City fire brigades need to put dry powder into rooms on upper floors that ladders and jets can't reach. They want a battery-powered firefighting hexacopter drone that carries four certified canister tubes, shoots forwards from them, and returns to be reloaded in the street. A crew of two brings it in an equipment truck, rigs it beside the engine and changes its batteries in gloves.

The tubes are given: 72 mm outside, 958 mm long, glass-fibre laminate, 3.45 kg each with canister. Their certified firing interface needs 12 V at 2 A and a CAN line. Power must come from the packs that the brigades already charge: 44.4 V, 16 Ah, 76 × 192 × 122 mm, 3.75 kg each.

Spray and powder dust must stay out of the electronics. Ground crew must be able to stop the rotors by hand without the autopilot, and no single fault of that stop may cut the rotors in flight. The payload must stay dead until it is deliberately enabled.

| Target | Limit |
|---|---|
| Volume | 100 a year |
| Take-off mass | 40 kg at most |
| Payload mount | rated for 20 kg, with jolts of 2.5 g |
| Hover at 40 kg, to 80% of the charge | 0.24 h, on 4,600 W |
| Span over turning blades (one traffic lane) | 2.8 m at most |
| Stowed, with tubes | 1.2 × 0.8 m pallet, 1.4 m high |
| Ground clearance under the payload | 120 mm at least |
| Landing with 20 kg | 1 m/s, nothing bent |
| Battery change | 2 minutes, gloved, no tools |
| Price without packs and tubes | €25,000, with tooling spread over 300 aircraft |

**Design reasoning**

**What the brief fixes**

At 40 kg each rotor holds up 40 × 9.81 / 6 = 65 N. One pack gives 16 Ah × 44.4 V × 0.8 = 568 Wh, which is 0.12 h at 4,600 W. Two give 0.247 h, so the aircraft carries two packs, 7.5 kg. The worst known loads are full thrust on fresh packs (147 N a rotor), a 2.5 g jolt on the mount (490 N) and the 1 m/s landing. The tubes' recoil has to be asked of their maker, and clamps and hover tested with it.

**1. Propellers as large as one lane allows**

The propellers are 800 mm across, with rotors 845 mm (side) and 865 mm (corner) from the centre. Neighbouring discs stay at least 55 mm apart, and the span is 2 × (865 + 400) = 2,530 mm.
- At 700 mm, hover power rises by about 800/700, to 5,260 W, and the flight falls to 0.22 h.
- At 900 mm with the same gaps, the span is 2.83 m.

**2. Direct drive**

A gearbox would add mass, noise and a wearing part to each of six drives. A 110 rpm/V outrunner gives 0.087 N·m/A and turns the propeller directly.

| | Needed | Available |
|---|---|---|
| Hover, 2,920 rpm | 2.2 N·m, 25 A | 2.7 N·m continuous |
| Full throttle, 4,350 rpm | 5.0 N·m | 5.1 N·m peak |

At 44.4 V full throttle would give 124 N a rotor, 1.9 times the weight; the controllers' limit of 45 A leaves 115 N. Two 6901 bearings carry the 12 mm shaft. The lower one takes the thrust through a circlip beneath it, and a 40 N wave spring takes out the play.

**3. Arms that fold upwards**

The fold pin is 499 mm above the ground and the rotor of a side arm 636 mm beyond the pin, so the arms can't hang down. Swung sideways, six such arms would have to pass one another along a body about half a metre long. They therefore fold 96° up, and the aircraft stows in about 575 × 960 × 1,180 mm. The blades fold back along the arms.

Full thrust puts 147 N × 636 mm = 93 N·m on the fold. A pin alone would rattle. A captive M6 screw 60 mm below it pulls the heel onto the bracket with 4,000 N, against about 1,410 N from thrust less the outboard weight. If someone forgets the screw, a bevelled latch has already snapped in, and it holds full thrust alone with about 1,260 N. A second plunger keeps the folded arm up.

The arm is a 30 × 1.2 mm carbon tube, with most of its fibres lengthways. At the socket's mouth it sees 147 N × 589 mm / 752 mm³ = 115 MPa, and such a laminate bears several times that. Tubes of 6061 would be cheaper, but six of them weigh 1.02 kg instead of 0.6 kg, and the mass limit is missed as it is. An outer layer of glass cloth, and epoxy on the cut edges, keep the carbon from corroding the aluminium. The tubes' glued and clamped joints are still to be tested.

**4. A blade root for 3,100 N**

An 86 g blade with its centre of mass 174 mm out pulls 0.086 × 456² × 0.174 = 3,100 N at full speed. Twelve blades an aircraft make 1,200 a year, enough for moulds, so they are PA6-GF30 moulded round a bronze bush. Hand-laid carbon would be lighter but dearer; with 0.4 kg still to lose, the aircraft can't do without it. The root is 10 mm thick, cored and ribbed. Each pivot is a 6 mm shoulder screw held in two 7075 bars, bearing on at least 2.9 mm of each: 1,550 / (6 × 2.9) = 89 MPa.

**5. Two plates and six brackets**

A cast or moulded body would need a large tool. Instead, laser-cut 7075 plates, 2.5 mm below and 2 mm above, sandwich six milled 6061 brackets 120 mm high. The arm moments pass straight into the plates, so the walls are only 2 mm ABS. A foam frame seals each wall, and cooling air passes filtered slots in belly and tail.

**6. Four tubes in a square between the legs**

At their 94 mm pitch, four tubes in a row are 354 mm wide. The splayed legs leave only 324 mm, even with the tubes at the lowest height allowed. A two-by-two square fits and keeps the line of fire below the rotors.

Two 7075 cradles grip the tubes and hang on two 20 × 2 mm rails. The cluster is lifted into four forks and held by four M6 bolts; one plug connects it. It stays on for reloading in the street: fresh canisters go in at the muzzles, which is to be tried with the certified tubes. The landing is taken as 5,800 N on the pair of rails, an estimate still to be tested. With the payload's centre at the rails' middle, the rear cradle then bends its rail with 1,450 N × 111 mm / 464 mm³ = 347 MPa. That would yield 6061, so the rails are 7075, which yields at about 500 MPa. A 7075 beam ties each pair of legs and takes the forks' screws.

**7. Batteries on top, under a hinged cover**

The tubes fill the space below, so the packs stand in a padded tray on the top plate under two straps. The cover hinges at the tail and has a sprung catch and a finger notch at the nose. Keyed plugs accept either pack on either side. The cover is vacuum-formed ABS: an injection mould of that size is hard to spread over 300 covers.

**8. Power, leads and stopping**

Each arm has an 80 A fuse, its own controller in the pod and its own throttle line with its own return. Its leads lie in a loose twist in the tube, which gives the fold its slack. The stop button closes two poles, and both must close to pull the throttle lines low, so no single open or short circuit stops the rotors. A broken button could still close both, so each pole needs a button of its own. A key switch keeps the payload dead. The firing interface gets its CAN line and 12 V through the belly's plug: its 2 A and the 0.9 A of radio, camera and hub stay within the supply's 5 A. Pulling the battery plugs isolates the aircraft; there is no contactor.

**Making 100 a year**

- Laser: plates, walls and foam; the shelf, tray and catch spring are also bent.
- Milling: brackets, arm sockets, pods, propeller clamps, cradles and forks, with cross holes drilled in jigs.
- Turning: motor bases, bells, shafts, pins and posts.
- Moulding: only blades, skid tees and skid sleeves, each needed by the hundred every year. The carbon blades are to be laid up by hand instead.
- Printing: antenna cap and notch hood.
- Bought: motor kits, bearings, controllers, plungers, avionics, plugs, fasteners, and carbon tube for the arms, which is cut to length and drilled in jigs.

**Assembly and service**

1. Bolt leg beams, legs, forks and brackets to the bottom plate; add the skids.
2. Fit the power board, posts and battery sockets, then the top plate, so that both plates tie the brackets before an arm hangs on them.
3. Build motors, pods and arms; hang each arm on its pin and plug it in through the top plate's window.
4. Slide the loaded avionics shelf in at the nose; fit tray, gasket and walls.
5. Add packs and cover, then the tube cluster, and the propellers last.

For service the top plate stays on. The board and its fuses are reached through the window, with the tray off and the shelf drawn out.

**Check against the brief**

| Target | Verdict |
|---|---|
| Volume 100 a year | Served by the choice of processes; shop capacity to be tested |
| Take-off mass 40 kg | Missed: estimated 39.5 kg plus about 0.85 kg of leads |
| Mount 20 kg, 2.5 g | Rails about 29 MPa at 490 N by calculation; whole mount to be tested |
| Hover 0.24 h on 4,600 W | To be tested: 0.247 h by calculation at 40 kg, only 3% in hand, and at the estimated 40.4 kg only about 1% |
| Span 2.8 m | Met, 2.53 m |
| Stowed size | Met, 0.96 × 0.58 × 1.18 m |
| Clearance 120 mm | Met, 158 mm under the lowest eye of the collar at the tube mouths |
| Landing at 1 m/s | Rails 347 MPa by calculation; whole gear to be tested |
| Battery change | To be tested, as is rigging by a crew of two |
| Spray and powder | To be tested |
| Hand stop, payload safety | Stop missed in part: it needs no autopilot, but its button on the tail wall lies within the rotors' reach and works both poles. The crew must also get a hand-held stop with two keys, each closing one pole over its own radio link. The place, supply and leads of its two receivers have to be worked out, so that a lost link or a dead receiver leaves its pole open. Circuits, radio links and payload key to be tested |
| Price €25,000 | Not costed: parts, labour and tooling have to be added up before release; served by the formed cover and few moulds, but the carbon tubes, the carbon blades and the hand-held stop add to it |

Trade-offs, with what they still require:
- With 20 kg on the mount and both packs the aircraft weighs about 45 kg, so that rating belongs to the mount and not to a flight within 40 kg. Even the normal load needs about 0.4 kg taken off.
- Nylon blades are heavier than carbon ones, and the blades must give that 0.4 kg: as carbon skins over foam, at no more than 46 g instead of 86 g, they save 12 × 40 = 480 g. They cost more, and their root has to be worked out and spin-tested anew. The saving is only about 0.1 kg more than needed, and the hand-held stop's receivers use some of that, so the finished aircraft has to be weighed.
- Full throttle on fresh packs would use nearly all of the motors' peak torque and draw about 350 A, the sum of the two pack fuses. A blown fuse could drop the aircraft, so each controller is set to limit its motor to 45 A: 6 × 45 = 270 A, which still lifts about 1.7 times the weight. That is over the motors' continuous 31 A, so it is for short bursts only. Arms and blades are sized for full throttle all the same, in case a limit fails. Control in gusts has to be tested at that limit.

The carbon blades, the second stop button and the hand-held stop aren't in the model that follows yet, and each of them holds up its release.

design.py (build123d, millimetres) builds the pieces and their assembly, and ends with product, the parts list, where each made piece names the folder of its shop programs. Its other words: bodies: what moves as one, the first standing still; joins: how the copies of a body hold; joints: a tree, each at 0 in the pose drawn; stops: copies that meet at the end of a range; cables: drawn only; order: each copy with the way it comes from, and how far; show: about six seconds of the product at work; bends: pressed aside as the other moves; carries: the load of its use; yearly: how many are made in a year; spec: the ratings, loads, sizes and flows of such a product; drives: what moves each axis; tools: tool points with their payload; balances: it walks, flies, swims or balances. Part 1 of 4:

FILE: design.py
"""Six-rotor firefighting aircraft with folding arms, folding propellers and four canister tubes under its belly."""

import math
from functools import cache

from build123d import *

# The nose points to -y. Arms count anticlockwise from +x; pairs of sizes are (side arm, corner arm).

ON = (Align.CENTER, Align.CENTER, Align.MIN)
UNDER = (Align.CENTER, Align.CENTER, Align.MAX)
CLEAR = {3: 3.4, 4: 4.5, 5: 5.5, 6: 6.6}  # ISO 273 medium clearance holes
PITCH = {3: 0.5, 4: 0.7, 5: 0.8, 6: 1.0, 8: 1.25}  # ISO 261 coarse threads

ARMS = 6
FACE_R = (190, 237)  # centre to the face that carries an arm
FACE_W = 104
BELLY_Z = 395
PLATE_T, DECK_T = 2.5, 2  # bottom and top plate; the top one would buckle at five times full thrust
WALL_H = 120
FLOOR_Z = BELLY_Z + PLATE_T
ROOF_Z = FLOOR_Z + WALL_H
DECK_Z = ROOF_Z + DECK_T
BELLY_LIP = 1.5  # the plate stands proud of the wall
PANEL_T, PANEL_INSET = 2, 1.5
TAB_W, TAB_PITCH, TAB_PLAY = 16, 70, 0.5  # a panel hooks into the top plate, and a screw under each tab holds its foot
PANEL_BLOCK, PANEL_BLOCK_SCREWS, PANEL_SCREW_Z, BLOCK_REBATE = (16, 12, 14), 10, 10, (5, 6)  # the seal runs through the rebate
# A frame of soft closed-cell foam on each panel's back is squeezed against both plates and both brackets
SEAL_T, SEAL_W, SEAL_SQUEEZE = 4, 6, 1.5
POST_D, POST_THREAD = 8, 10
FRAME_POSTS = (210, 124)
VENT = (4, 44)  # slots of the cooling air
VENT_PITCH, VENT_COUNT, BELLY_VENT_Y = 9, 7, -180
FILTER = (70, 54, 3)  # open-cell foam behind each row of slots keeps spray and powder out
# Windows in the top plate: x, y, width, length
WINDOWS = [(0, 0, 140, 124), (0, -143, 150, 86), (0, 128, 150, 52), (0, 204, 108, 30), *[(x, 0, 72, 100) for x in (134, -134)], *[(x, y, 58, 86) for x in (117, -117) for y in (121, -121)]]

# Root bracket and fold
ARM_Z = 473
DIHEDRAL = 3
BRACKET_T, BRACKET_WEB, BRACKET_RIM, BRACKET_EDGE = 12, 1.5, 2.5, 1.5
BRACKET_RIB, HEEL_RIB = (16, 19), 13  # the upright ribs from the middle, and the width of the cross rib
BRACKET_SCREWS, BRACKET_THREAD, BRACKET_BOSS = 54, 12, (12, 14)
BRACKET_DOWELS, DOWEL, DOWEL_DEPTH = 38, (3, 8), 6  # two spring pins set each bracket on the bottom plate
POCKET_R = 5.3  # corners of pockets
FIN, FIN_PITCH, FIN_COUNT, FIN_AT = (18, 3, 4), 9.5, 5, (42, -49.5)
PIN_OUT, FOLD_Z = 22, 26  # the fold pin lies above the arm's axis
FOLD_ANGLE = 96  # upward, since the arms are longer than the legs; the folded blades then stand 13 apart
FOLD_PIN_D, PIN_PLAY, LUG_R, LUG_T, FOLD_GAP = 6, 0.04, 8, 8, 22.2
LUG_HEAD, LUG_CORNER, LUG_LEAD = 40, 4, 1  # the folded arm's hub stops on the lugs' upper corners
BUSH_D, BUSH_L, BUSH_FLANGE, BUSH_WALL = 8, 8, 12, 1
PIN_HEAD, PIN_GROOVE, PIN_TAIL, PIN_CENTRE = (10, 2), (5, 0.8), 2.5, 1.6  # groove for a DIN 6799 clip
# A captive M6 screw draws the arm's heel onto the bracket with 4,000 N; full thrust pulls 1,410 N on it
HEEL_Z, HEEL_T, HEEL_H, HEEL_FOOT = -34, 18, 18, -47
HEEL_SCREW, HEEL_WAIST, HEEL_THREAD, HEEL_INSERT = (6, 30), 4.5, 10, (8, 12)  # DIN 7964, in a steel insert
HEEL_WASHER = (13.5, 1.8)  # a captive wedge-lock pair keeps it tight
KEEPER_D, KEEPER_AT, KEEPER_PLAY = 3, 12, 0.1  # a spring pin across the heel, beside the screw's waist, keeps it captive
# As the arm is spread, its heel pushes a bevelled latch pin back, which drops into it 67 from the fold pin. The latch
# alone holds full thrust, with 1,260 N: 240 MPa in the pin and 35 in its eye. Its knob stands out until it is home
LATCH_X, LATCH_Z, LATCH_LUG, LATCH_DEPTH = 12, -40, (21, 23), 6.5
LATCH_BEVEL, LATCH_KNOB, LATCH_NECK = (5.5, 6.2), (14, 4), (9, 6)
# A sprung lock pin rides on the tongue, and drops into it only when the arm is folded: 1,600 N in a jolt of 2.5 g
LOCK_R, LOCK_ANGLE, SECTOR_R, SECTOR_FROM = 14, 160, 19.5, 50  # about the fold pin
LOCK_D, LOCK_EYE, LOCK_TRAVEL, LOCK_THREAD, LOCK_PITCH = 6, 6.2, 7, 10, 1
LOCK_BODY, LOCK_STEM, LOCK_LEVER = (12, 14), 5, 22
ROOT_GROMMET = (25, 31, 2)  # hole, flange, lip
LEAD_IN = 0.5  # at the mouths of bores

# Arm
ARM_LEN = (659, 632)  # face to rotor axis: rotors at 845 and 865 from the centre
TUBE_D, TUBE_WALL = 30, 1.2
TONGUE_W = 20
HUB_W, HUB_R, HUB_FROM, HUB_TO, HUB_COLLAR = 38, 6, 5, 44, 2
CONE_D, CONE_TO = (36, 33), 70
CONE_RIB_W, CONE_RIB_TOP = 8, (21.5, 19)
SEAT_FROM, BOND_GAP, PEG_AT, PEG_HOLE = 12, 0.1, 22, 4.1

# Motor pod, about the point where the arm's axis meets the rotor's
POD_D, POD_TOP, POD_DEPTH, POD_ROUND = 90, 18, 27, 5
POD_WALL, POD_FLOOR, ESC_SEAT = 2, 2.5, 0.7
NECK_R, NECK_FLARE, NECK_DROOP, NECK_TO, BLEND_R = 17.5, 23, 18.5, -36, 3.2
COLLAR_R, COLLAR_FROM, COLLAR_TO = 21.5, -96, -78
EAR_W, EAR_T, EAR_SCREWS, CLAMP_GAP = 62, 7, 52, 0.5
SADDLE_TO, TUBE_END, DOWEL_AT = -44, -48, -57
POD_ROOF, WAY_W = 9.5, 20
POD_SCREW_R, POD_SCREW_ANGLES, POD_BOSS_D, POD_SEAT = 36, (0, 135, 225), 9, 22
WELL_D, WELL_Z, PILOT_Z, PILOT_RING = POD_D - 2 * POD_WALL, 12, 13.5, (56, 15)  # the ring's diameter and top
PHASE_R, PHASE_ANGLES, PHASE_HOLE = 32, (72, 90, 108), 6.5  # a lead's bullet plug passes its hole, and a slit bush follows
ESC, ESC_SCREWS, DRAIN_D, DRAIN_AT = (62, 14), 44, 3, -36
# The phase leads sweep round the pod to 4 mm bullet sockets on the controller, so that the pod opens 60 before they are pulled
BULLET, BULLET_PIN, BULLET_AT, BULLET_LANES, BULLET_Z, BULLET_BLOCK = (5.6, 8), (4, 6), -7, (-24.5, -18.5, -12.5), -6, (10, 20, 8.5)

# Motor
BASE_D, BASE_T, BASE_PCD, STEM_D, LIP_D, LIP_T = 52, 6.5, 43, 32, 21.5, 1.5
BEARING, BEARING_PRESS = (12, 24, 6), 0.01  # 6901-2RS, pressed in with retaining compound
JOURNAL_PLAY = 0.01  # g6: the wave spring slides the upper inner ring along the shaft
SLEEVE_L, INNER_RING_D, SLEEVE_FLOAT = 13, 15.8, 0.3
STATOR_D, STATOR_L, WINDING_H, STATOR_SLOTS = 80, 18, 2.5, 36
RING_D, AIR_GAP = 87, 0.5
STATOR_Z = PILOT_Z + BASE_T
UPPER_BEARING_Z = PILOT_Z + BEARING[2] + SLEEVE_L
SKIRT_Z, CROWN_Z, RIM_Z, BELL_TOP, BELL_FLAT = 19.5, 41.5, 43, 48, 44
BELL_VENTS, BELL_VENT_D = 12, 2.5
BELL_RELIEF = (38, 62, 1.8)  # a ring under the crown: its diameters and depth
SHAFT_HEAD, SHAFT_END, SHAFT_PRESS = (16, 3), 10.5, 0.03
CIRCLIP = (11.5, 1)  # DIN 471, 12 x 1

# Propeller
PROP_D = 800
PROP_ANGLES = (87.5, 89, 88.5, 87.5, 89, 87)
PIVOT_R, PIVOT_D = 42, 6
BAR_W, BAR_WAIST, BASE_BAR_T, TOP_BAR_T, PROP_SCREWS = 18, 26, 9.5, 4, 31
PROP_SEAT, BAR_EYE, BLOCK_GAP, PIVOT_BOSS = (7.5, 1.5), 8, 18, (14, 1.5)
# An 86 g blade pulls 3,100 N at 4,350 rpm: 22 MPa on its bush and 48 MPa at the edge of the eye, 22 at hover.
# Its pivot bears on 2.9 or more of each bar, with 90 MPa. Warm and moist, the sections are free of flutter to 5,250 rpm.
# Blades are paired by moment within 0.1%, and each rotor is trimmed on the balancer with epoxy inside its bell's crown
ROOT_R, ROOT_T, ROOT_FLAT, ROOT_PLAY = 18, 10, 14, 0.5
CORE_R, CORE_GAP, CORE_WEB, CORE_RIBS, CORE_TO = 12.5, 2.4, 4, 4, 23  # the root is cored and ribbed from both faces
BLADE_BUSH, BLADE_BUSH_GROOVE = (14, 10.4), (13, 2)  # moulded in
PIVOT_L, PIVOT_PLAY, PIVOT_NUT_SEAT, PIVOT_WASHER = 20, 0.03, 14, (10, 5.3, 1)  # ISO 7379 6 x 20 on an ISO 7089 washer and a lock nut
PIVOT_NECK = (5.42, 2.5)  # the standard's relief under the head, at its longest
PIVOT_DRAW = 0.5  # the shoulder, up to 0.25 over length, ends this short of the nut's seat
PIVOT_SLEEVE_D, PIVOT_SLEEVE_PLAY = 8, 0.02  # the nut clamps both bars on a sleeve
WASHER_D, WASHER_T, END_PLAY = 18, 0.5, 0.2
FRICTION_RING, RING_SEAT = (10, 2), (2.8, 1.3)  # an O-ring, squeezed by a quarter in its groove, gives a blade 0.1 N m of friction
BLADE_Z = BELL_TOP + BASE_BAR_T + WASHER_T + BLADE_BUSH[1] / 2
BLADE_LAND, BLADE_CAMBER = 1, 0.035
# radius, leading edge, trailing edge, pitch angle, thickness
BLADE_SHANK = [(PIVOT_R + ROOT_FLAT, -ROOT_R, ROOT_R, 0, ROOT_T), (66, -ROOT_R, ROOT_R, 0, 5.6), (80, -18, 26, 12, 5.8), (100, -19, 33, 18, 5.9)]
BLADE_SPAN = [BLADE_SHANK[-1], (160, -25, 28, 15, 5.8), (240, -23, 22, 11, 5.2), (320, -19, 17, 8, 3.4), (PROP_D / 2, -14, 12, 6, 2.1)]

# Landing gear
SKID_X, SKID_Z, SKID_L, LEG_Y, LEG_SPLAY = 198, 16, 508, 138, 10.5
LEG_D, LEG_WALL = 20, 1.5
LEG_RUN = (BELLY_Z - SKID_Z) / math.cos(math.radians(LEG_SPLAY))  # skid's axis to the belly
LEG_SOCKET, LEG_FLANGE, LEG_PCD, LEG_SEAT, LEG_BOLT_AT = (27, 52), (48, 10), 36, 6, 34
TEE_WALL, TEE_L, TEE_H, TEE_EAR, TEE_EAR_AT, TEE_GAP = 3.2, 40, 36, (10, 4), 18.5, 1
TEE_PEG, TEE_PEG_AT = (3.8, 2), 24  # pegs that enter holes in leg and skid
SLEEVE_D, SLEEVE_LEN, SLEEVE_RIBS, SLEEVE_GROOVE, SLEEVE_END = 2 * SKID_Z, 100, 5, (4, 2), 4
SLEEVE_BORE = LEG_D - 1  # stretches over the skid
BEAM_W, BEAM_H, BEAM_PAD_T, BEAM_LUG_W = 6, 25, 7, 12

# Tube cluster and its mount
CLUSTER_Z, CLUSTER_PITCH = 260, 94
LAUNCH_D, LAUNCH_BORE, LAUNCH_FROM, LAUNCH_TO = 72, 66, -468, 490
BAND_D, SLIT_W, BAND_EAR, BAND_SCREW_R = 85, 3.2, (53, 19), 47
MUZZLE_L, MUZZLE_STEP, MUZZLE_LIP_D = 38, 16, 80
WEB_T = 4  # left of the web between the four rings of a cradle or the collar
MUZZLE_SLIT = 6.5  # takes an end mill
EYE_AT, EYE_D, EYE_BORE = 90, 24, 12
CRADLE_T, CRADLE_Y, CRADLE_WEB = 12, (-95, 50), 50
CANISTER, CANISTER_Y, TUBE_SOCKET_Y = (65.5, 620), 10, 160  # envelope of the bought unit
RAIL_X, RAIL_Z, RAIL_L, RAIL_BOSS_D, HANGER_Y = 75, 366, 360, 30, 161
RAIL_WALL = 2
RAIL_PLUG = (3, 11)  # head and shank of a tube insert
RAIL_EAR, RAIL_SCREW_AT = (24, 20), 18.5
# The cluster is lifted with its rails into four forks, and an M6 bolt goes through each
HANGER_W, HANGER_FOOT, HANGER_SCREWS, HANGER_DROP, HANGER_LEAD, RAIL_HOLE = 35, (58, 6), 50, 11, 2, 6.3

# Canopy, a rain cover over the batteries: each facet by three of its corners on the left half
CANOPY_WALL, CANOPY_ROUND, VALLEY_R = 2, 5, 3
GASKET_T, GASKET_W, GASKET_SQUEEZE = 2, 5, 0.7  # soft foam of 4 kPa, which catch and weight press down
GASKET_OUT = (GASKET_W - CANOPY_WALL) / 2  # the rim closes on the gasket's middle
SLOT_COVER, SLOT_LAP = (22, 20), 3  # tongues of the gasket close the tabs' slots that lie within the rim
GUIDE, GUIDE_TIP, GUIDE_Y, GUIDE_PLAY = (12, 5), (6, 14), -150, 0.4  # two tapered pegs centre the nose
RIM = DECK_Z + GASKET_T - GASKET_SQUEEZE
CROWN = 662
BROW, NOSE, CHEEK, SHOULDER = (98, -127, CROWN), (72, -232, 598), (163, -190, 583), (151, -134, 621)
NAPE, HAUNCH, TAIL_TOP, TAIL_TIP = (98, 120, CROWN), (112, 130, 651), (107, 215, 618), (122, 205, 599)
SCOOP_TOP, SCOOP_FOOT, SCOOP_LIP, RIDGE, HIP = (120, 8, 645), (126, 8, 574), (161, -22, 597), (157, 70, 607), (154, 192, 578)
RIM_NOSE, RIM_CHEEK, RIM_WAIST, RIM_WING = (73, -243, RIM), (165, -192, RIM), (165, -104, RIM), (195, -54, RIM)
WING_PEAK, WING_TIP = (162, -96, 598), (114, 205, 599)
NOTCH = (92, 66, 12)  # finger notch under the nose: foot, top, height
HOOD = (100, 16, 15)  # closes the notch from behind
FINGER_CUT = (86, 10)  # the top plate is cut back under the notch, so that gloved fingers hook in from below
CAP_OUTLINE = [(15, 54), (41, 104), (31, 119), (-31, 119), (-41, 104), (-15, 54)]
CAP_H, CAP_WALL, CAP_TAPER, CAP_ROUND = 15, 1.8, 12, 7
CAP_GAP, CAP_GASKET_T, CAP_GASKET_W = 1, 1.5, 4  # the bosses set the gap that the gasket fills
CAP_SCREWS, CAP_BOSS_D, CAP_PILOT = [(0, 63), (28, 107), (-28, 107)], 7, 2.3
GNSS, GNSS_Y, GNSS_HOLE_Y, GNSS_HOLE_D, GNSS_PORT_X = (24, 24, 11), 100, 105, 16, 3.5
COMPASS, COMPASS_DOWN = (20, 20, 6), 55  # down the front slope, 150 from battery and motor leads

# Canopy hinge and catch
HINGE_Y, HINGE_R, HINGE_FOOT = 256, 6, 6.5
HINGE_Z = DECK_Z + 2 * HINGE_FOOT
HINGE_FRONT, HINGE_BACK, HINGE_SCREWS, HINGE_TAB = 10, 16, 24, 92
LEAF_W, LEAF_PLAY, LEAF_FROM, LEAF_TO, LEAF_T, LEAF_SCREWS, LEAF_SCREW_UP, LEAF_THREAD = 36, 0.4, 8, 46, 5, 22, 26, 10
BACKING, BACKING_UP = (110, 76, 2), 48  # spreads the leaf's load over the tail wall
CANOPY_SWING = 100
# The catch yields from 17 N on the nose, and lets go at about 30 N
CATCH_T, CATCH_W, CATCH_R, CATCH_FOOT, CATCH_SCREWS = 0.8, 23, 3.2, 18, 13
CATCH_Y, CATCH_KNEE, CATCH_NOSE, CATCH_LEAD, CATCH_PRELOAD = -208, 43, 11, (16, 22), 5
STRIKE_W, STRIKE_OUT, STRIKE_R = 28, 4, 2

# Battery
PACK, PACK_GAP = (76, 192, 122), 2
TRAY_T, TRAY_H, TRAY_SCREWS, PAD_T, LINER = 1.5, 30, (110, 150), 6, (140, 20, 3)
TRAY_WINDOW, TRAY_RIB = (54, 60), 14
TRAY = (2 * PACK[0] + PACK_GAP + 2 * LINER[2], PACK[1] + 2 * LINER[2])
PACK_Z = DECK_Z + TRAY_T + PAD_T
STRAP_W, STRAP_T, STRAP_Y = 25, 1.5, 45
STRAP_X = TRAY[0] / 2 + TRAY_T
INLET, INLET_AT, INLET_SCREWS = (12, 26), (28, 172), 38  # the sockets stand on posts of their own, and the deck lifts off over them

# Power board and avionics
BOARD, BOARD_T, BOARD_CORNER, BOARD_HOLES, STANDOFF_H = (150, 170), 2, 26, (112, 64), 10
BOARD_Z = FLOOR_Z + STANDOFF_H
OUTLET_R, SIGNAL_ASIDE, AUX_AT, THROTTLE_Y, STOP_X, STOP_Y = 46, 17, (14, -74), 7, 64, (54, 42)
XT60, XT60_NOSE, XT60_PINS, XT60_HOLE = (15.6, 8, 9), 6, 7.2, 4.5
TERMINAL, TERMINAL_Y, POLE_Z = (18, 18, 26), 72, 428  # each pack has its own pair, in insulating hoods
POLE_AT = {"plus": -INLET[1] / 4, "minus": INLET[1] / 4}  # in a battery socket or plug, whose key is toward -x: plus lies at the key
TERMINAL_X = {"plus": 10, "minus": INLET_AT[0] + POLE_AT["minus"]}
PACK_LEAD_UP = {"plus": 42, "minus": 30}  # over the plug: both leave the middle of the pack's end, so a pack fits either side
TERMINAL_PINS, TERMINAL_PITCH, TERMINAL_HOLE = 5, 2.54, 1.6
# Each voltage has a plug of its own size, which fits no other socket
PLUGS = {"Signal plug": (8.3, 4.3, 4.1), "Feed plug": (10.2, 5.2, 7), "Five volt plug": (6.8, 6.8, 7), "Twelve volt plug": (9.8, 6.8, 7), "Coax plug": (6, 5.4, 6)}
SIGNAL, FEED, FIVE, TWELVE, COAX = PLUGS
SIGNAL_PLUG, SIGNAL_NOSE, PLUG_WALL = PLUGS[SIGNAL], 3, 0.7
SHELF, SHELF_Y, SHELF_T, SHELF_POSTS, SHELF_POST_L = (118, 330), -15, 2, (92, 236), 62
SHELF_FLANGE = 14  # its turned-up edges lift its first mode to 190 Hz; the blades beat at 145 Hz at most
SHELF_SLOT, SHELF_SLOT_X, SHELF_SLOT_Y = (12, 30), 41, (-82, 9)
SHELF_Z = FLOOR_Z + SHELF_POST_L + SHELF_T
MOUNT_PAD = (40, 26, 3)
# size, place along the shelf, and sockets in its top
MODULES = {
    "Flight controller": ((54, 72, 16), 0, [(19, -27, SIGNAL), (19, -9, FIVE), (19, 9, SIGNAL), (19, 27, SIGNAL), (-19, -27, FIVE), (-19, -9, SIGNAL), (-19, 9, SIGNAL), (-19, 27, SIGNAL), (0, -27, SIGNAL), (0, 27, SIGNAL)]),
    "Bus hub": ((56, 34, 14), -68, [(19, -9, TWELVE), (19, 9, SIGNAL), (-19, -9, SIGNAL), (-19, 9, SIGNAL)]),
    "Power unit": ((56, 44, 16), -116, [(19, -14, FEED), (19, 0, SIGNAL), (19, 14, TWELVE), (-19, -14, FEED), (-19, 0, TWELVE), (-19, 14, FIVE), (0, 14, FIVE), (0, -14, SIGNAL)]),
    "Receiver": ((44, 28, 12), -162, [(0, 7, SIGNAL), (15, 0, COAX), (-15, 0, COAX)]),
    "Radio": ((64, 64, 20), 88, [(23, -26, SIGNAL), (-23, -26, SIGNAL), (-26, 0, SIGNAL), (26, 22, COAX), (-26, 22, COAX)]),
}
FAN = (40, 8)
SENSOR, SENSOR_Y, SENSOR_BORE, SENSOR_SCREWS = (32, 14, 43), 112, 17, 22
CAMERA, CAMERA_LENS, CAMERA_SCREWS = (28, 28, 24), 14, 21  # in the middle of the muzzle collar, with nothing ahead of it
# Sealed M12 sockets: the payload's in the belly, the canopy's in the deck
BELLY_SOCKET, DECK_SOCKET = (0, 200), (72, 198)
PANEL_SOCKET, PANEL_SOCKET_NOSE, ROUND_PLUG = (12, 12, 16, 4), (10, 8), (15, 34)  # thread, its length, flange, its height
# Two antennas for each link hang under the belly, one each side of the tubes
ANTENNA, ANTENNA_STUD, ANTENNA_AT = (10, 8, 80), (8, 9), {"Radio": (112, 26), "Receiver": (104, 182)}
SWITCH_D, SWITCH_L, SWITCH_X, SWITCH_Z = 12, 20, 46, 470
RELEASE_BOX, RELEASE_SCREWS = (36, 60), 20
MAIN_D, PAIR_D, AUX_D, SIGNAL_D, COAX_D, COMPASS_LEAD_D = 7, 4.4, 4, 3, 2.5, 2
# An arm's three leads pass the grommet side by side, and lie in its tube in a loose twist that gives 70; the fold takes up 58
LANE_R, LANES = 5, [(PAIR_D, 30), (PAIR_D, 150), (SIGNAL_D, 270)]
TWIST_R, TWIST_FROM, TWIST_PITCH, TWIST_TURNS = 9, 60, 96, 5
BUSH_GRIP = 0.2  # of soft cable bushes in their holes


def sin(degrees):
    return math.sin(math.radians(degrees))


def cos(degrees):
    return math.cos(math.radians(degrees))


def polar(r, degrees):
    return (r * cos(degrees), r * sin(degrees))


def corners(w, h):
    return [(sx * w / 2, sy * h / 2) for sx in (1, -1) for sy in (1, -1)]


def by_arm(pair, k):
    return pair[k % 3 != 0]


def spot(place, x=0, y=0, z=0):
    """A point given in a piece's frame, in the frame that the piece stands in."""
    return (place * Pos(x, y, z)).position


def aim(place, x, y, z):
    return spot(place, x, y, z) - spot(place)


# Frames of the arms, from the body outward
AZIMUTHS = [Rot(0, 0, 360 / ARMS * k) for k in range(ARMS)]
FACES = [azimuth * Pos(by_arm(FACE_R, k), 0, ARM_Z) for k, azimuth in enumerate(AZIMUTHS)]
ROOTS = [face * Rot(0, -DIHEDRAL, 0) for face in FACES]
PODS = [root * Pos(by_arm(ARM_LEN, k), 0, 0) for k, root in enumerate(ROOTS)]
ROTORS = [pod * Rot(0, 0, angle) for pod, angle in zip(PODS, PROP_ANGLES)]
BLADES = [rotor * Rot(0, 0, turn) * Pos(PIVOT_R, 0, BLADE_Z) for rotor in ROTORS for turn in (0, 180)]
SENSE = [1, -1] * (ARMS // 2)  # 1: anticlockwise from above
# Frames on each leg's axis at its skid, z up the leg
FEET = [Rot(0, 0, turn) * Pos(SKID_X, y, SKID_Z) * Rot(0, -LEG_SPLAY, 0) for turn in (0, 180) for y in (-LEG_Y, LEG_Y)]
LEG_TOPS = [foot * Pos(0, 0, LEG_RUN) for foot in FEET]
LEG_SEATS = [top * Rot(0, LEG_SPLAY, 0) for top in LEG_TOPS]
ACROSS = Rot(90, 0, 0)  # stands a flat piece across the aircraft, its z toward the nose


# ---------------------------------------------------------------- canopy


def mirrored(point, x=1, y=1):
    return (x * point[0], y * point[1], point[2])


def facet(a, b, c):
    """The plane through three corners, facing up and out."""
    normal = (Vector(b) - Vector(a)).cross(Vector(c) - Vector(a))
    return Plane(a, z_dir=normal if normal.Z > 0 else -normal)


def across(a, b):
    return (a, b, mirrored(b, x=-1))


def along(a, b):
    return (a, b, (b[0], b[1] + 100, b[2]))


RIM_TAIL, RIM_HIP, RIM_FLANK = (mirrored(p, y=-1) for p in (RIM_NOSE, RIM_CHEEK, RIM_WING))
TAIL_WALL = across(RIM_TAIL, TAIL_TOP)
NOSE_WALL = across(RIM_NOSE, NOSE)
ROOF_FACETS = [across(BROW, NAPE), along(BROW, SHOULDER), across(BROW, NOSE), NOSE_WALL, (BROW, NOSE, CHEEK), (RIM_NOSE, RIM_CHEEK, CHEEK)]
HIP_WALL = (RIM_TAIL, RIM_HIP, TAIL_TOP)
WING_SLOPE = along(SHOULDER, RIM_WING)
SPINE_FACETS = [*ROOF_FACETS, across(NAPE, TAIL_TOP), TAIL_WALL, HIP_WALL, (HAUNCH, TAIL_TOP, TAIL_TIP), along(SCOOP_TOP, SCOOP_FOOT)]
CHEEK_FACETS = [*ROOF_FACETS, (RIM_CHEEK, RIM_WAIST, CHEEK), WING_SLOPE, (SCOOP_TOP, SCOOP_FOOT, SCOOP_LIP)]
WING_FACETS = [WING_SLOPE, HIP_WALL, TAIL_WALL, (RIM_WAIST, RIM_WING, WING_PEAK), (RIDGE, RIM_FLANK, HIP), (RIM_FLANK, RIM_HIP, HIP), (RIDGE, HIP, WING_TIP), (SCOOP_LIP, RIDGE, WING_TIP)]


def faceted(facets, sides):
    """A block trimmed by facets on the given sides, lying one edge radius under the canopy's skin."""
    planes = {}
    for points in facets:
        for side in sides:
            plane = facet(*(mirrored(p, x=side) for p in points))
            planes[tuple(round(v, 3) + 0 for v in plane.z_dir)] = plane
    with BuildPart() as block:
        with Locations((0, 0, RIM - 8 * CANOPY_ROUND)):
            Box(4 * FACE_R[0], 4 * FACE_R[1], 2 * (CROWN - RIM), align=ON)
        for plane in planes.values():
            split(bisect_by=plane.offset(-CANOPY_ROUND), keep=Keep.BOTTOM)
    return block.part


@cache
def canopy_body(inset):
    """Spine, cheeks and two wings as one solid, which runs on below the rim."""
    with BuildPart() as body:
        add(faceted(SPINE_FACETS, (1, -1)))
        add(faceted(CHEEK_FACETS, (1, -1)))
        for side in (1, -1):
            add(faceted(WING_FACETS, (side,)))
        offset(amount=CANOPY_ROUND + VALLEY_R, kind=Kind.ARC)  # out and back rounds ridges and valleys
        offset(amount=-VALLEY_R - inset, kind=Kind.ARC)
    return body.part


TAIL_LEAN = math.degrees(math.atan2(RIM_TAIL[1] - TAIL_TOP[1], TAIL_TOP[2] - RIM))
TAIL = Pos(0, RIM_TAIL[1], RIM) * Rot(TAIL_LEAN - 90, 0, 0) * Rot(0, 0, 180)  # on the tail wall at the rim: y up the wall, z out of it
LEAF_SEATS = [TAIL * Pos(side * LEAF_SCREWS / 2, LEAF_SCREW_UP, 0) for side in (1, -1)]


def notch_outline():
    with BuildSketch(Plane.XZ) as notch:
        foot, top, height = NOTCH
        Polygon((-foot / 2, RIM), (-foot / 2, RIM - height), (foot / 2, RIM - height), (foot / 2, RIM), (top / 2, RIM + height), (-top / 2, RIM + height), align=None)
        fillet(notch.vertices().group_by(Axis.Y)[-1], CANOPY_ROUND)
    return notch.sketch


@cache
def make_canopy():
    with BuildPart() as canopy:  # walls lean in for the forming tool
        add(canopy_body(0))
        add(canopy_body(CANOPY_WALL), mode=Mode.SUBTRACT)
        split(bisect_by=Plane.XY.offset(RIM), keep=Keep.TOP)
        extrude(notch_outline(), amount=2 * FACE_R[1], dir=(0, -1, 0), mode=Mode.SUBTRACT)
        with Locations(*[(x, y, CROWN) for x, y in CAP_SCREWS]):
            Hole(CLEAR[3] / 2, 2 * CANOPY_WALL)
        with Locations((0, GNSS_HOLE_Y, CROWN)):
            Hole(GNSS_HOLE_D / 2, 2 * CANOPY_WALL)
        with Locations(*LEAF_SEATS):
            Hole(CLEAR[4] / 2, 2 * CANOPY_WALL)
    return canopy.part


def cap_outline(inset, z):
    with BuildSketch(Plane.XY.offset(z)) as outline:
        Polygon(*CAP_OUTLINE, align=None)
        if inset:
            offset(amount=-inset, kind=Kind.INTERSECTION)
        fillet(outline.vertices(), CAP_ROUND - inset)
    return outline.sketch


def make_antenna_cap():
    lean, inside = math.tan(math.radians(CAP_TAPER)), CAP_H - CAP_WALL
    with BuildPart() as cap:
        loft([cap_outline(0, 0), cap_outline(lean * CAP_H, CAP_H)])
        chamfer(cap.edges().group_by(Axis.Z)[-1], CAP_WALL / 2)
        loft([cap_outline(CAP_WALL, 0), cap_outline(CAP_WALL + lean * inside, inside)], mode=Mode.SUBTRACT)
        with Locations(*CAP_SCREWS):
            with Locations((0, 0, -CAP_GAP)):
                Cylinder(CAP_BOSS_D / 2, inside + CAP_GAP, align=ON)
                Cylinder(CAP_PILOT / 2, inside - 3, align=ON, mode=Mode.SUBTRACT)
    return cap.part


def make_cap_gasket():
    with BuildPart() as gasket:
        extrude(cap_outline(0, 0), amount=CAP_GASKET_T, dir=(0, 0, 1))
        extrude(cap_outline(CAP_GASKET_W, 0), amount=CAP_GASKET_T, dir=(0, 0, 1), mode=Mode.SUBTRACT)
    return gasket.part


# ---------------------------------------------------------------- propeller


def aerofoil(station, hand):
    """Points of a blade's back and face, from the leading to the trailing edge. hand 1 turns anticlockwise."""
    r, lead, trail, pitch, thick = station
    back, face = [], []
    for f in (0, 0.03, 0.1, 0.22, 0.4, 0.6, 0.8, 1):
        y = lead + f * (trail - lead)
        fullness = 2.6 * math.sqrt(f) * (1 - f) if pitch else 1
        half = (BLADE_LAND + (thick - BLADE_LAND) * fullness) / 2
        middle = -y * math.tan(math.radians(pitch)) + (4 * BLADE_CAMBER * (trail - lead) * f * (1 - f) if pitch else 0)
        back.append((r - PIVOT_R, -hand * y, middle + half))
        face.append((r - PIVOT_R, -hand * y, middle - half))
    return back, face


def blade_section(station, hand):
    back, face = aerofoil(station, hand)
    steps = [(p[1] - back[0][1]) / (back[-1][1] - back[0][1]) for p in back]
    skins = [Edge.make_spline(points, parameters=steps) for points in (back, face)]
    return Face(Wire([*skins, Edge.make_line(back[0], face[0]), Edge.make_line(back[-1], face[-1])]))


def make_blade_bush():
    (d, length), (waist, width) = BLADE_BUSH, BLADE_BUSH_GROOVE
    with BuildPart() as bush:
        Cylinder(d / 2, length)
        with BuildSketch():  # the melt keys into this groove
            Circle(d)
            Circle(waist / 2, mode=Mode.SUBTRACT)
        extrude(amount=width / 2, both=True, mode=Mode.SUBTRACT)
        Hole((PIVOT_SLEEVE_D + PIVOT_PLAY) / 2)
    return bush.part


@cache
def blade_body(hand):
    with BuildPart() as blade:
        with BuildSketch():
            Circle(ROOT_R)
            Rectangle(ROOT_FLAT, 2 * ROOT_R, align=(Align.MIN, Align.CENTER))
        extrude(amount=ROOT_T / 2, both=True)
        for stations in (BLADE_SHANK, BLADE_SPAN):
            loft([blade_section(station, hand) for station in stations], ruled=stations is BLADE_SHANK)
        with BuildSketch(Plane.XY.offset(CORE_WEB / 2), Plane.XY.offset(-CORE_WEB / 2 - ROOT_T)):
            outer, pitch = CORE_R + CORE_GAP / 2, 2 * CORE_R / CORE_RIBS
            Circle(outer)
            Rectangle(CORE_TO, 2 * outer, align=(Align.MIN, Align.CENTER))
            Circle(outer - CORE_GAP, mode=Mode.SUBTRACT)
            for n in range(CORE_RIBS):
                y = (n + 0.5) * pitch - CORE_R
                with Locations((math.sqrt((CORE_R + pitch / 2) ** 2 - y**2) + CORE_TO / 2, y)):
                    SlotCenterToCenter(CORE_TO, pitch - CORE_GAP, mode=Mode.SUBTRACT)
        extrude(amount=ROOT_T, mode=Mode.SUBTRACT)
    return blade.part


@cache
def make_blade(hand):
    with BuildPart() as blade:
        add(blade_body(hand))
        Hole(BLADE_BUSH_GROOVE[0] / 2)
        add(make_blade_bush(), mode=Mode.SUBTRACT)
    return blade.part


def make_blade_ccw():
    return make_blade(1)


def make_blade_cw():
    with BuildPart() as blade:
        add(mirror(make_blade(1), about=Plane.XZ, mode=Mode.PRIVATE))
    return blade.part


def bar_outline():
    with BuildSketch() as bar:
        SlotCenterToCenter(2 * PIVOT_R, BAR_W)
        Circle(BAR_WAIST / 2)
        fillet(bar.vertices().filter_by(lambda v: abs(v.X) < BAR_WAIST / 2), BAR_WAIST / 4)
    return bar.sketch


BLOCK_H = BLADE_BUSH[1] + 2 * WASHER_T + END_PLAY
PIVOT_END_Z = BASE_BAR_T + BLOCK_H + TOP_BAR_T + PIVOT_BOSS[1] - PIVOT_L  # where the pivot's shoulder ends, over the clamp's underside
PIVOT_NUT_Z = PIVOT_END_Z - PIVOT_DRAW
BLOCK_END = ROOT_R + ROOT_PLAY  # from a pivot to the block that stops the folded blade
BLADE_FOLD = 90 + math.degrees(math.acos(ROOT_R / math.hypot(BLOCK_END, BAR_W / 2)) - math.atan2(BAR_W / 2, BLOCK_END))


def make_clamp_base():
    with BuildPart() as base:
        extrude(bar_outline(), amount=BASE_BAR_T + BLOCK_H)
        with Locations((PIVOT_R, 0, BASE_BAR_T), (-PIVOT_R, 0, BASE_BAR_T)):
            Box(2 * BLOCK_END, BAR_WAIST, BLOCK_H, align=ON, mode=Mode.SUBTRACT)
        with Locations((0, 0, BASE_BAR_T)):
            Box(BLOCK_GAP, 2 * BAR_WAIST, BLOCK_H, align=ON, mode=Mode.SUBTRACT)
        with GridLocations(2 * PIVOT_R, 0, 2, 1):
            Hole(PIVOT_D / 2)
            Cylinder(PIVOT_NUT_SEAT / 2, PIVOT_NUT_Z, align=ON, mode=Mode.SUBTRACT)
        with GridLocations(PROP_SCREWS, 0, 2, 1):
            Hole(CLEAR[4] / 2)
        with Locations(Rot(180, 0, 0)):  # centres on the shaft's head
            CounterSinkHole(SHAFT_HEAD[0] / 2, SHAFT_HEAD[0] / 2 + LEAD_IN, counter_sink_angle=90)
    return base.part


def make_clamp_bar():
    with BuildPart() as bar:
        extrude(bar_outline(), amount=TOP_BAR_T)
        with GridLocations(2 * PIVOT_R, 0, 2, 1):
            Cylinder(PIVOT_BOSS[0] / 2, TOP_BAR_T + PIVOT_BOSS[1], align=ON)
            Hole(PIVOT_D / 2)
        with BuildSketch():  # grooves of the friction rings
            with GridLocations(2 * PIVOT_R, 0, 2, 1):
                Circle((sum(FRICTION_RING) + RING_SEAT[0]) / 2)
                Circle((sum(FRICTION_RING) - RING_SEAT[0]) / 2, mode=Mode.SUBTRACT)
        extrude(amount=RING_SEAT[1], mode=Mode.SUBTRACT)
        Hole(BAR_EYE / 2)
        with Locations((PROP_SCREWS / 2, 0, TOP_BAR_T), (-PROP_SCREWS / 2, 0, TOP_BAR_T)):
            CounterBoreHole(CLEAR[4] / 2, PROP_SEAT[0] / 2, PROP_SEAT[1])
    return bar.part


def make_pivot_sleeve():
    with BuildPart() as sleeve:
        Cylinder((PIVOT_SLEEVE_D - PIVOT_SLEEVE_PLAY) / 2, BLOCK_H, align=ON)
        Hole((PIVOT_D + PIVOT_PLAY) / 2)
    return sleeve.part


# ---------------------------------------------------------------- motor and pod


def turned(profile):
    """A piece of revolution about z from its (radius, height) outline."""
    with BuildPart() as piece:
        with BuildSketch(Plane.XZ):
            Polygon(*profile, align=None)
        revolve(axis=Axis.Z)
    return piece.part


RING_TOP = STATOR_Z + STATOR_L
BELL_VENT_Z = (RING_TOP + CROWN_Z) / 2
BELL_OUTSIDE = [(BELL_FLAT / 2, BELL_TOP), (POD_D / 2 - 10, RIM_Z + 1), (POD_D / 2 - 1, RIM_Z), (POD_D / 2, RIM_Z - 1), (POD_D / 2, SKIRT_Z)]
BELL_INSIDE = [(RING_D / 2 + 0.4, SKIRT_Z), (RING_D / 2, SKIRT_Z + 0.4), (RING_D / 2, RING_TOP), (RING_D / 2 - 1, RING_TOP), (RING_D / 2 - 1, CROWN_Z), (BEARING[0] / 2, CROWN_Z)]


def make_bell():
    with BuildPart() as bell:
        add(turned([(BEARING[0] / 2, BELL_TOP - 0.4), (BEARING[0] / 2 + 0.4, BELL_TOP), *BELL_OUTSIDE, *BELL_INSIDE]))
        with BuildSketch(Plane.XY.offset(CROWN_Z)):
            Circle(BELL_RELIEF[1] / 2)
            Circle(BELL_RELIEF[0] / 2, mode=Mode.SUBTRACT)
        extrude(amount=BELL_RELIEF[2], mode=Mode.SUBTRACT)
        with GridLocations(PROP_SCREWS, 0, 2, 1):
            Hole(4 / 2, 2 * BELL_TOP)
        with Locations((0, 0, BELL_VENT_Z)):
            with PolarLocations(POD_D / 2, BELL_VENTS):  # the cooling air leaves here
                Cylinder(BELL_VENT_D / 2, 8, rotation=(0, 90, 0), mode=Mode.SUBTRACT)
    return bell.part


STEM_TOP = UPPER_BEARING_Z + BEARING[2] + LIP_T
BASE_OUTSIDE = [(STEM_D / 2 - 0.5, STEM_TOP), (STEM_D / 2, STEM_TOP - 0.5), (STEM_D / 2, STATOR_Z), (BASE_D / 2, STATOR_Z), (BASE_D / 2, PILOT_Z + 0.4), (BASE_D / 2 - 0.4, PILOT_Z)]
SEAT_R = (BEARING[1] - BEARING_PRESS) / 2
BASE_INSIDE = [(SEAT_R + 0.4, PILOT_Z), (SEAT_R, PILOT_Z + 0.4), (SEAT_R, STEM_TOP - LIP_T), (LIP_D / 2, STEM_TOP - LIP_T), (LIP_D / 2, STEM_TOP)]
MOTOR_SCREWS = [polar(BASE_PCD / 2, 45 + 90 * k) for k in range(4)]


def make_stator_base():
    with BuildPart() as base:
        add(turned([*BASE_OUTSIDE, *BASE_INSIDE]))
        with Locations(*MOTOR_SCREWS):
            Hole(4 / 2, 2 * STEM_TOP)
    return base.part


SLEEVE_OD = BEARING[1] - 0.1


def make_bearing_sleeve():
    with BuildPart() as sleeve:
        Cylinder(SLEEVE_OD / 2, SLEEVE_L, align=ON)
        Hole(LIP_D / 2)
    return sleeve.part


def make_shaft_sleeve():
    with BuildPart() as sleeve:  # shorter than the outer one, so that the wave spring presses on the balls and not on it
        Cylinder(INNER_RING_D / 2 - 0.2, SLEEVE_L - SLEEVE_FLOAT, align=ON)
        Hole(BEARING[0] / 2 + 0.05)
    return sleeve.part


GROOVE_Z = PILOT_Z - CIRCLIP[1] - 0.1
JOURNAL_R, PRESS_R, HEAD_R = (BEARING[0] - JOURNAL_PLAY) / 2, (BEARING[0] + SHAFT_PRESS) / 2, SHAFT_HEAD[0] / 2 - 0.02
SHAFT_TOP = BELL_TOP + SHAFT_HEAD[1]
SHAFT_OUTLINE = [(JOURNAL_R - 0.5, SHAFT_END), (JOURNAL_R, SHAFT_END + 0.5), (JOURNAL_R, CROWN_Z - 1), (PRESS_R, CROWN_Z), (PRESS_R, BELL_TOP), (HEAD_R, BELL_TOP), (HEAD_R, SHAFT_TOP - 0.5), (HEAD_R - 0.5, SHAFT_TOP)]


def make_rotor_shaft():
    with BuildPart() as shaft:
        add(turned([(0, SHAFT_END), *SHAFT_OUTLINE, (0, SHAFT_TOP)]))
        with BuildSketch(Plane.XY.offset(GROOVE_Z)):
            Circle(BEARING[0])
            Circle(CIRCLIP[0] / 2, mode=Mode.SUBTRACT)
        extrude(amount=PILOT_Z - GROOVE_Z, mode=Mode.SUBTRACT)
    return shaft.part


EAR_X = (COLLAR_FROM + COLLAR_TO) / 2
EAR_HOLES = [(EAR_X, side * EAR_SCREWS / 2) for side in (1, -1)]
POD_SCREWS = [polar(POD_SCREW_R, angle) for angle in POD_SCREW_ANGLES]
PHASE_HOLES = [polar(PHASE_R, angle) for angle in PHASE_ANGLES]
ESC_HOLES = [(0, side * ESC_SCREWS / 2) for side in (1, -1)]
ESC_Z = POD_FLOOR - ESC_SEAT - POD_DEPTH
ESC_TOP = ESC_Z + ESC[1]


@cache
def pod_skin(neck_height, rounded):
    """Drum, flaring neck and clamp collar, before the pod is split at the tube's axis."""
    with BuildPart() as pod:
        Cylinder(POD_D / 2, 2 * POD_DEPTH)
        if rounded:
            fillet(pod.edges().filter_by(GeomType.CIRCLE), POD_ROUND)
        with BuildSketch(Plane.YZ.offset(COLLAR_TO)):
            Circle(NECK_R)
        with BuildSketch(Plane.YZ.offset(NECK_TO)):
            Ellipse(NECK_FLARE, neck_height)
        loft()
        fillet([e for e in pod.edges() if e.geom_type == GeomType.BSPLINE and -POD_D / 2 - 1 < e.bounding_box().min.X < NECK_TO], BLEND_R)
        with BuildSketch(Plane.YZ.offset(COLLAR_FROM)) as collar:
            Circle(COLLAR_R)
            Rectangle(EAR_W, 2 * EAR_T)
            fillet(collar.vertices().filter_by(lambda v: abs(v.X) < COLLAR_R), BLEND_R)
        extrude(amount=COLLAR_TO - COLLAR_FROM)
        fillet([e for e in pod.edges() if abs(e.center().X - COLLAR_TO) < 0.01 and abs(math.hypot(e.center().Y, e.center().Z) - NECK_R) < 0.01], BLEND_R)
    return pod.part


def pod_room():
    with BuildSketch() as room:
        Circle(POD_D / 2 - POD_WALL)
        for angle in POD_SCREW_ANGLES:
            with Locations(polar(POD_SCREW_R + POD_BOSS_D / 2, angle)):
                SlotCenterToCenter(POD_BOSS_D, POD_BOSS_D, rotation=angle, mode=Mode.SUBTRACT)
        fillet(room.vertices().filter_by(lambda v: abs(math.hypot(v.X, v.Y) - POD_D / 2 + POD_WALL) < 0.01 and v.X > -POD_D / 2 + POD_WALL + 1), BLEND_R)
    return room.sketch


def pod_hollow(depth):
    """The controller's room, the tube's saddle and the cable way between them, to both sides of the split."""
    with BuildPart() as hollow:
        with BuildSketch(Plane.YZ.offset(SADDLE_TO)):
            Circle(TUBE_D / 2)
        extrude(amount=COLLAR_FROM - SADDLE_TO)
        fillet(hollow.edges().sort_by(Axis.X)[-1], BLEND_R)
        extrude(pod_room(), amount=depth, both=True)
        with Locations((SADDLE_TO, 0, 0)):
            Box(WAY_W, WAY_W, 2 * POD_ROOF)
    return hollow.part


def make_pod_upper():
    with BuildPart() as pod:
        add(pod_skin(NECK_R, False))
        split(bisect_by=Plane.XY, keep=Keep.TOP)
        with Locations((0, 0, POD_TOP)):
            Cylinder(POD_D / 2 + 2 * BLEND_R, POD_DEPTH, align=ON, mode=Mode.SUBTRACT)
        add(pod_hollow(POD_ROOF), mode=Mode.SUBTRACT)
        with Locations((0, 0, WELL_Z)):
            Cylinder(WELL_D / 2, POD_TOP, align=ON, mode=Mode.SUBTRACT)
            Cylinder(PILOT_RING[0] / 2, PILOT_RING[1] - WELL_Z, align=ON)
        for d, z in ((BASE_D + 0.1, PILOT_Z), (LIP_D, 0)):
            with Locations((0, 0, z)):
                Cylinder(d / 2, POD_TOP, align=ON, mode=Mode.SUBTRACT)
        for d, places in ((CLEAR[4], MOTOR_SCREWS), (PHASE_HOLE, PHASE_HOLES), (3, POD_SCREWS), (4, EAR_HOLES)):
            with Locations(*places):
                Hole(d / 2)
    return pod.part


def make_pod_lower():
    with BuildPart() as pod:
        add(pod_skin(NECK_DROOP, True))
        split(bisect_by=Plane.XY, keep=Keep.BOTTOM)
        add(pod_hollow(POD_DEPTH - POD_FLOOR), mode=Mode.SUBTRACT)
        with Locations((0, 0, ESC_Z)):
            Cylinder(ESC[0] / 2 + 0.1, ESC_SEAT, align=ON, mode=Mode.SUBTRACT)
        with Locations((TUBE_END, 0, 0)):  # the slit that lets the collar clamp
            Box(POD_D, POD_D, 2 * CLAMP_GAP, align=(Align.MAX, Align.CENTER, Align.CENTER), mode=Mode.SUBTRACT)
        for d, places in ((CLEAR[3], POD_SCREWS + ESC_HOLES), (CLEAR[4], EAR_HOLES), (4, [(DOWEL_AT, 0)]), (DRAIN_D, [(DRAIN_AT, 0)])):
            with Locations(*places):
                Hole(d / 2)
        with Locations(*[(x, y, -POD_SEAT) for x, y in POD_SCREWS]):
            Cylinder(6.5 / 2, POD_DEPTH, align=UNDER, mode=Mode.SUBTRACT)
    return pod.part


# ---------------------------------------------------------------- arm and fold


def tube(d, wall, length):
    with BuildPart() as piece:
        with BuildSketch():
            Circle(d / 2)
            Circle(d / 2 - wall, mode=Mode.SUBTRACT)
        extrude(amount=length)
    return piece.part


def arm_tube(reach):
    """Lies along z from its root end; x is the arm's underside."""
    with BuildPart() as arm:
        add(tube(TUBE_D, TUBE_WALL, reach + TUBE_END - SEAT_FROM))
        with Locations((0, 0, PEG_AT - SEAT_FROM)):
            Cylinder(PEG_HOLE / 2, 2 * TUBE_D, rotation=(90, 0, 0), mode=Mode.SUBTRACT)
        with Locations((0, 0, reach + DOWEL_AT - SEAT_FROM)):
            Cylinder(PEG_HOLE / 2, TUBE_D, rotation=(0, 90, 0), align=ON, mode=Mode.SUBTRACT)
    return arm.part


def make_side_arm_tube():
    return arm_tube(ARM_LEN[0])


def make_corner_arm_tube():
    return arm_tube(ARM_LEN[1])


LEVEL = Rot(0, DIHEDRAL, 0)  # the bracket's frame, seen from the rising arm
FOLD = Pos(PIN_OUT, 0, FOLD_Z)
LOCK_AT = spot(FOLD * Rot(0, -LOCK_ANGLE, 0), LOCK_R)
FOLDED_EYE = spot(LEVEL * FOLD * Rot(0, FOLD_ANGLE - LOCK_ANGLE, 0), LOCK_R)
LOCK_FREE = round((FOLD_GAP - TONGUE_W) / 2, 1)  # between the tongue and a pin that is pulled right back
LOCK_RIDE = LOCK_TRAVEL - LOCK_FREE  # how far the tongue's flank holds the pin back
LATCH_EYE = Pos(LATCH_X, -TONGUE_W / 2, LATCH_Z) * ACROSS
HEEL_SEAT = Pos(HEEL_T, 0, HEEL_Z) * Rot(0, 90, 0)
HEEL_TIP = HEEL_WASHER[1] - HEEL_SCREW[1]  # from the heel's seat
KEEPER_UP = (HEEL_WAIST + KEEPER_D) / 2 + KEEPER_PLAY
KEEPER = Pos(KEEPER_AT, TONGUE_W / 2, HEEL_Z + KEEPER_UP) * Rot(90, 0, 180)

# The screw backs out until its thread, by then inside the heel, meets the keeper
HEEL_DRAW = round(-HEEL_TIP - HEEL_THREAD - HEEL_T + KEEPER_AT - math.sqrt((KEEPER_D / 2) ** 2 - (KEEPER_UP - HEEL_SCREW[0] / 2) ** 2), 2)
HUB_STOP = spot(LEVEL * FOLD * Rot(0, FOLD_ANGLE, 0), LUG_R - LUG_CORNER, 0, LUG_HEAD - LUG_CORNER - FOLD_Z).Z - LUG_CORNER


def cone_section(x, d, rib_top):
    with BuildSketch(Plane.YZ.offset(x)) as section:
        Circle(d / 2)
        Rectangle(CONE_RIB_W, rib_top, align=(Align.CENTER, Align.MIN))
        fillet(inside_corners(section.sketch_local), BLEND_R)
    return section.sketch


def make_root_socket():
    pin, top = spot(LEVEL * FOLD), HUB_W / 2
    with BuildPart() as socket:
        with BuildSketch(Plane.YZ.offset(HUB_FROM)):
            RectangleRounded(HUB_W, HUB_W, HUB_R)
        extrude(amount=HUB_TO - HUB_FROM)
        with BuildSketch(Plane.XZ) as shoulders:  # room for the lugs
            with Locations((HUB_TO - HUB_COLLAR, HUB_STOP)):
                Rectangle(HUB_TO, HUB_W, align=(Align.MAX, Align.MIN))
            fillet(shoulders.vertices(), HUB_R - 0.5)
        extrude(amount=HUB_W, both=True, mode=Mode.SUBTRACT)
        brow = Vector(pin.X, pin.Z) + polar(SECTOR_R, SECTOR_FROM)
        heel = [spot(LEVEL, x, 0, z) for x, z in ((0, HEEL_Z + HEEL_H / 2), (0, HEEL_FOOT), (HEEL_T, HEEL_FOOT), (HEEL_T, HEEL_Z + HEEL_H))]  # lies on the bracket when spread
        with BuildSketch(Plane.XZ) as tongue:
            with Locations((pin.X, pin.Z)):
                Circle(SECTOR_R)
            Polygon((HUB_TO, top + HUB_R), (HUB_TO, brow.Y), (brow.X, brow.Y), align=None, mode=Mode.SUBTRACT)
            Polygon((HUB_TO, -top), (HUB_TO, top + HUB_R), (brow.X, brow.Y), (HUB_FROM, top), (HUB_FROM, -top), align=None)
            Polygon((HUB_FROM, 1 - top), *[(p.X, p.Z) for p in heel], align=None)
            fillet([tongue.vertices().sort_by_distance((x, -top, 0))[0] for x in (HUB_FROM, HEEL_T)], HUB_R - 0.5)
        extrude(amount=TONGUE_W / 2, both=True)
        loft([cone_section(*sizes) for sizes in zip((HUB_TO, CONE_TO), CONE_D, CONE_RIB_TOP)])
        with Locations(Plane.YZ.offset(CONE_TO)):
            CounterSinkHole((TUBE_D + BOND_GAP) / 2, (TUBE_D + BOND_GAP) / 2 + LEAD_IN, CONE_TO - SEAT_FROM, 90)
            Hole(TUBE_D / 2 - TUBE_WALL, 2 * CONE_TO)
        with Locations(*[Pos(pin) * Rot(turn, 0, 0) * Pos(0, 0, TONGUE_W / 2) for turn in (90, -90)]):
            CounterSinkHole(BUSH_D / 2, BUSH_D / 2 + LEAD_IN, TONGUE_W, 90)
        for d, place in ((LOCK_EYE, FOLDED_EYE), (4, (PEG_AT, 0, 0))):
            with Locations(place):
                Cylinder(d / 2, 2 * HUB_W, rotation=(90, 0, 0), mode=Mode.SUBTRACT)
        with Locations(LEVEL * LATCH_EYE):
            Hole(LOCK_EYE / 2, LATCH_DEPTH)
        with Locations(LEVEL * HEEL_SEAT):
            Hole(CLEAR[HEEL_SCREW[0]] / 2, HEEL_T)
        with Locations(LEVEL * KEEPER):
            Cylinder(KEEPER_D / 2, TONGUE_W, align=ON, mode=Mode.SUBTRACT)
    return socket.part


BRACKET_FOOT, BRACKET_HEAD = FLOOR_Z - ARM_Z, ROOF_Z - ARM_Z
BRACKET_HOLES = [(-BRACKET_T / 2, side * BRACKET_SCREWS / 2) for side in (1, -1)]
DOWEL_HOLES = [(-BRACKET_T / 2, side * BRACKET_DOWELS / 2) for side in (1, -1)]


def bracket_pockets():
    middle, height = (BRACKET_FOOT + BRACKET_HEAD) / 2, WALL_H - 2 * BRACKET_RIM
    with BuildSketch(Plane.YZ.offset(-BRACKET_WEB)) as pockets:
        with Locations((0, middle)):
            Rectangle(FACE_W - 2 * BRACKET_EDGE, height)
            with GridLocations(sum(BRACKET_RIB), 0, 2, 1):
                Rectangle(BRACKET_RIB[1] - BRACKET_RIB[0], WALL_H, mode=Mode.SUBTRACT)
            for side in (1, -1):
                reach = (BRACKET_SCREWS + BRACKET_BOSS[0]) / 2 - BRACKET_RIB[0]
                with Locations(*[(side * (BRACKET_RIB[0] + reach / 2), end * WALL_H / 2) for end in (1, -1)]):
                    Rectangle(reach, 2 * BRACKET_BOSS[1], mode=Mode.SUBTRACT)
        with Locations((0, HEEL_Z)):  # a rib for the heel's screw
            Rectangle(2 * BRACKET_RIB[0], HEEL_RIB, mode=Mode.SUBTRACT)
        fillet(pockets.vertices(), POCKET_R)
    return pockets.sketch


def make_root_bracket():
    with BuildPart() as bracket:
        with Locations((0, 0, BRACKET_FOOT)):
            Box(BRACKET_T, FACE_W, WALL_H, align=(Align.MAX, Align.CENTER, Align.MIN))
        extrude(bracket_pockets(), amount=-BRACKET_T, mode=Mode.SUBTRACT)
        for side in (1, -1):
            with BuildSketch(Plane.XZ.offset(side * FOLD_GAP / 2)) as lug:
                with Locations((0, FOLD_Z - LUG_R)):
                    Rectangle(PIN_OUT + LUG_R, LUG_HEAD - FOLD_Z + LUG_R, align=(Align.MIN, Align.MIN))
                lower, upper = lug.vertices().group_by(Axis.X)[-1].sort_by(Axis.Y)
                fillet(lower, LUG_R)
                fillet(lug.vertices().sort_by_distance(upper)[0], LUG_CORNER)
            extrude(amount=side * LUG_T)
        with BuildSketch(Plane.XZ.offset(FOLD_GAP / 2)) as latch_lug:
            with Locations((0, LATCH_Z)):
                Rectangle(*LATCH_LUG, align=(Align.MIN, Align.CENTER))
            fillet(latch_lug.vertices().group_by(Axis.X)[-1], LUG_CORNER)
        extrude(amount=LUG_T)
        with BuildSketch(Plane.XY.offset(FOLD_Z - LUG_R)):  # the fork's lead-in
            with Locations((PIN_OUT + LUG_R, 0)):
                Polygon(*[(x, side * (FOLD_GAP / 2 + LUG_LEAD + x)) for side, x in ((1, 0), (1, -2 * LUG_LEAD), (-1, -2 * LUG_LEAD), (-1, 0))], align=None)
        extrude(amount=LUG_HEAD, mode=Mode.SUBTRACT)
        with Locations(FOLD * Rot(-90, 0, 0) * Pos(0, 0, FOLD_GAP / 2 + LUG_T)):
            CounterSinkHole(FOLD_PIN_D / 2, FOLD_PIN_D / 2 + LEAD_IN, FACE_W, 90)
        with Locations(LOCK_AT, (LATCH_X, 0, LATCH_Z)):
            Cylinder(LOCK_THREAD / 2, FACE_W, rotation=(90, 0, 0), align=ON, mode=Mode.SUBTRACT)
        with Locations(Pos(0, 0, HEEL_Z) * Rot(0, 90, 0)):
            Hole(HEEL_INSERT[0] / 2, 2 * BRACKET_T)
        with Locations(*[(x, y, BRACKET_FOOT) for x, y in DOWEL_HOLES]):
            Cylinder(DOWEL[0] / 2, DOWEL_DEPTH, align=ON, mode=Mode.SUBTRACT)
        with BuildSketch(Plane.YZ):
            with Locations((0, FIN_AT[1])):
                with GridLocations(2 * FIN_AT[0], FIN_PITCH, 2, FIN_COUNT):
                    Rectangle(*FIN[:2])
        extrude(amount=FIN[2])
        Cylinder(ROOT_GROMMET[0] / 2, 2 * BRACKET_T, rotation=(0, 90, 0), mode=Mode.SUBTRACT)
        for z, align in ((BRACKET_FOOT, ON), (BRACKET_HEAD, UNDER)):
            with Locations(*[(x, y, z) for x, y in BRACKET_HOLES]):
                Cylinder(5 / 2, BRACKET_THREAD, align=align, mode=Mode.SUBTRACT)
    return bracket.part


def headed_pin(grip):
    """A pin under its head on z = 0, with a clip's groove where it comes out of the lugs."""
    with BuildPart() as pin:
        Cylinder((FOLD_PIN_D - PIN_PLAY) / 2, grip + PIN_GROOVE[1] + PIN_TAIL, align=UNDER)
        Cylinder(PIN_HEAD[0] / 2, PIN_HEAD[1], align=ON)
        chamfer([pin.edges().sort_by(Axis.Z)[k] for k in (0, -1)], 0.5)
        with BuildSketch(Plane.XY.offset(-grip)):
            Circle(FOLD_PIN_D)
            Circle(PIN_GROOVE[0] / 2, mode=Mode.SUBTRACT)
        extrude(amount=-PIN_GROOVE[1], mode=Mode.SUBTRACT)
        with Locations(pin.faces().sort_by(Axis.Z)[0].center()):  # centre hole
            Cone(PIN_CENTRE * sin(30) / cos(30), 0, PIN_CENTRE, align=ON, mode=Mode.SUBTRACT)
    return pin.part


FOLD_GRIP = FOLD_GAP + 2 * LUG_T + 0.1


def make_fold_pin():
    return headed_pin(FOLD_GRIP)


# ---------------------------------------------------------------- landing gear

LEG_L = LEG_RUN - LEG_SEAT - LEG_D / 2
LEG_SCREWS = [polar(LEG_PCD / 2, 45 + 90 * k) for k in range(4)]


def make_leg():
    with BuildPart() as leg:
        add(tube(LEG_D, LEG_WALL, LEG_L))
        with Locations((0, 0, LEG_L + LEG_SEAT - LEG_BOLT_AT)):
            Cylinder(PEG_HOLE / 2, 2 * LEG_D, rotation=(90, 0, 0), mode=Mode.SUBTRACT)
        with Locations((0, 0, TEE_PEG_AT - LEG_D / 2)):
            Cylinder(PEG_HOLE / 2, 2 * LEG_D, rotation=(0, 90, 0), mode=Mode.SUBTRACT)
    return leg.part


def make_skid():
    with BuildPart() as skid:
        add(tube(LEG_D, LEG_WALL, SKID_L))
        with Locations((0, 0, SKID_L / 2 - LEG_Y), (0, 0, SKID_L / 2 + LEG_Y)):
            Cylinder(PEG_HOLE / 2, 2 * LEG_D, rotation=(0, 90, 0), mode=Mode.SUBTRACT)
    return skid.part
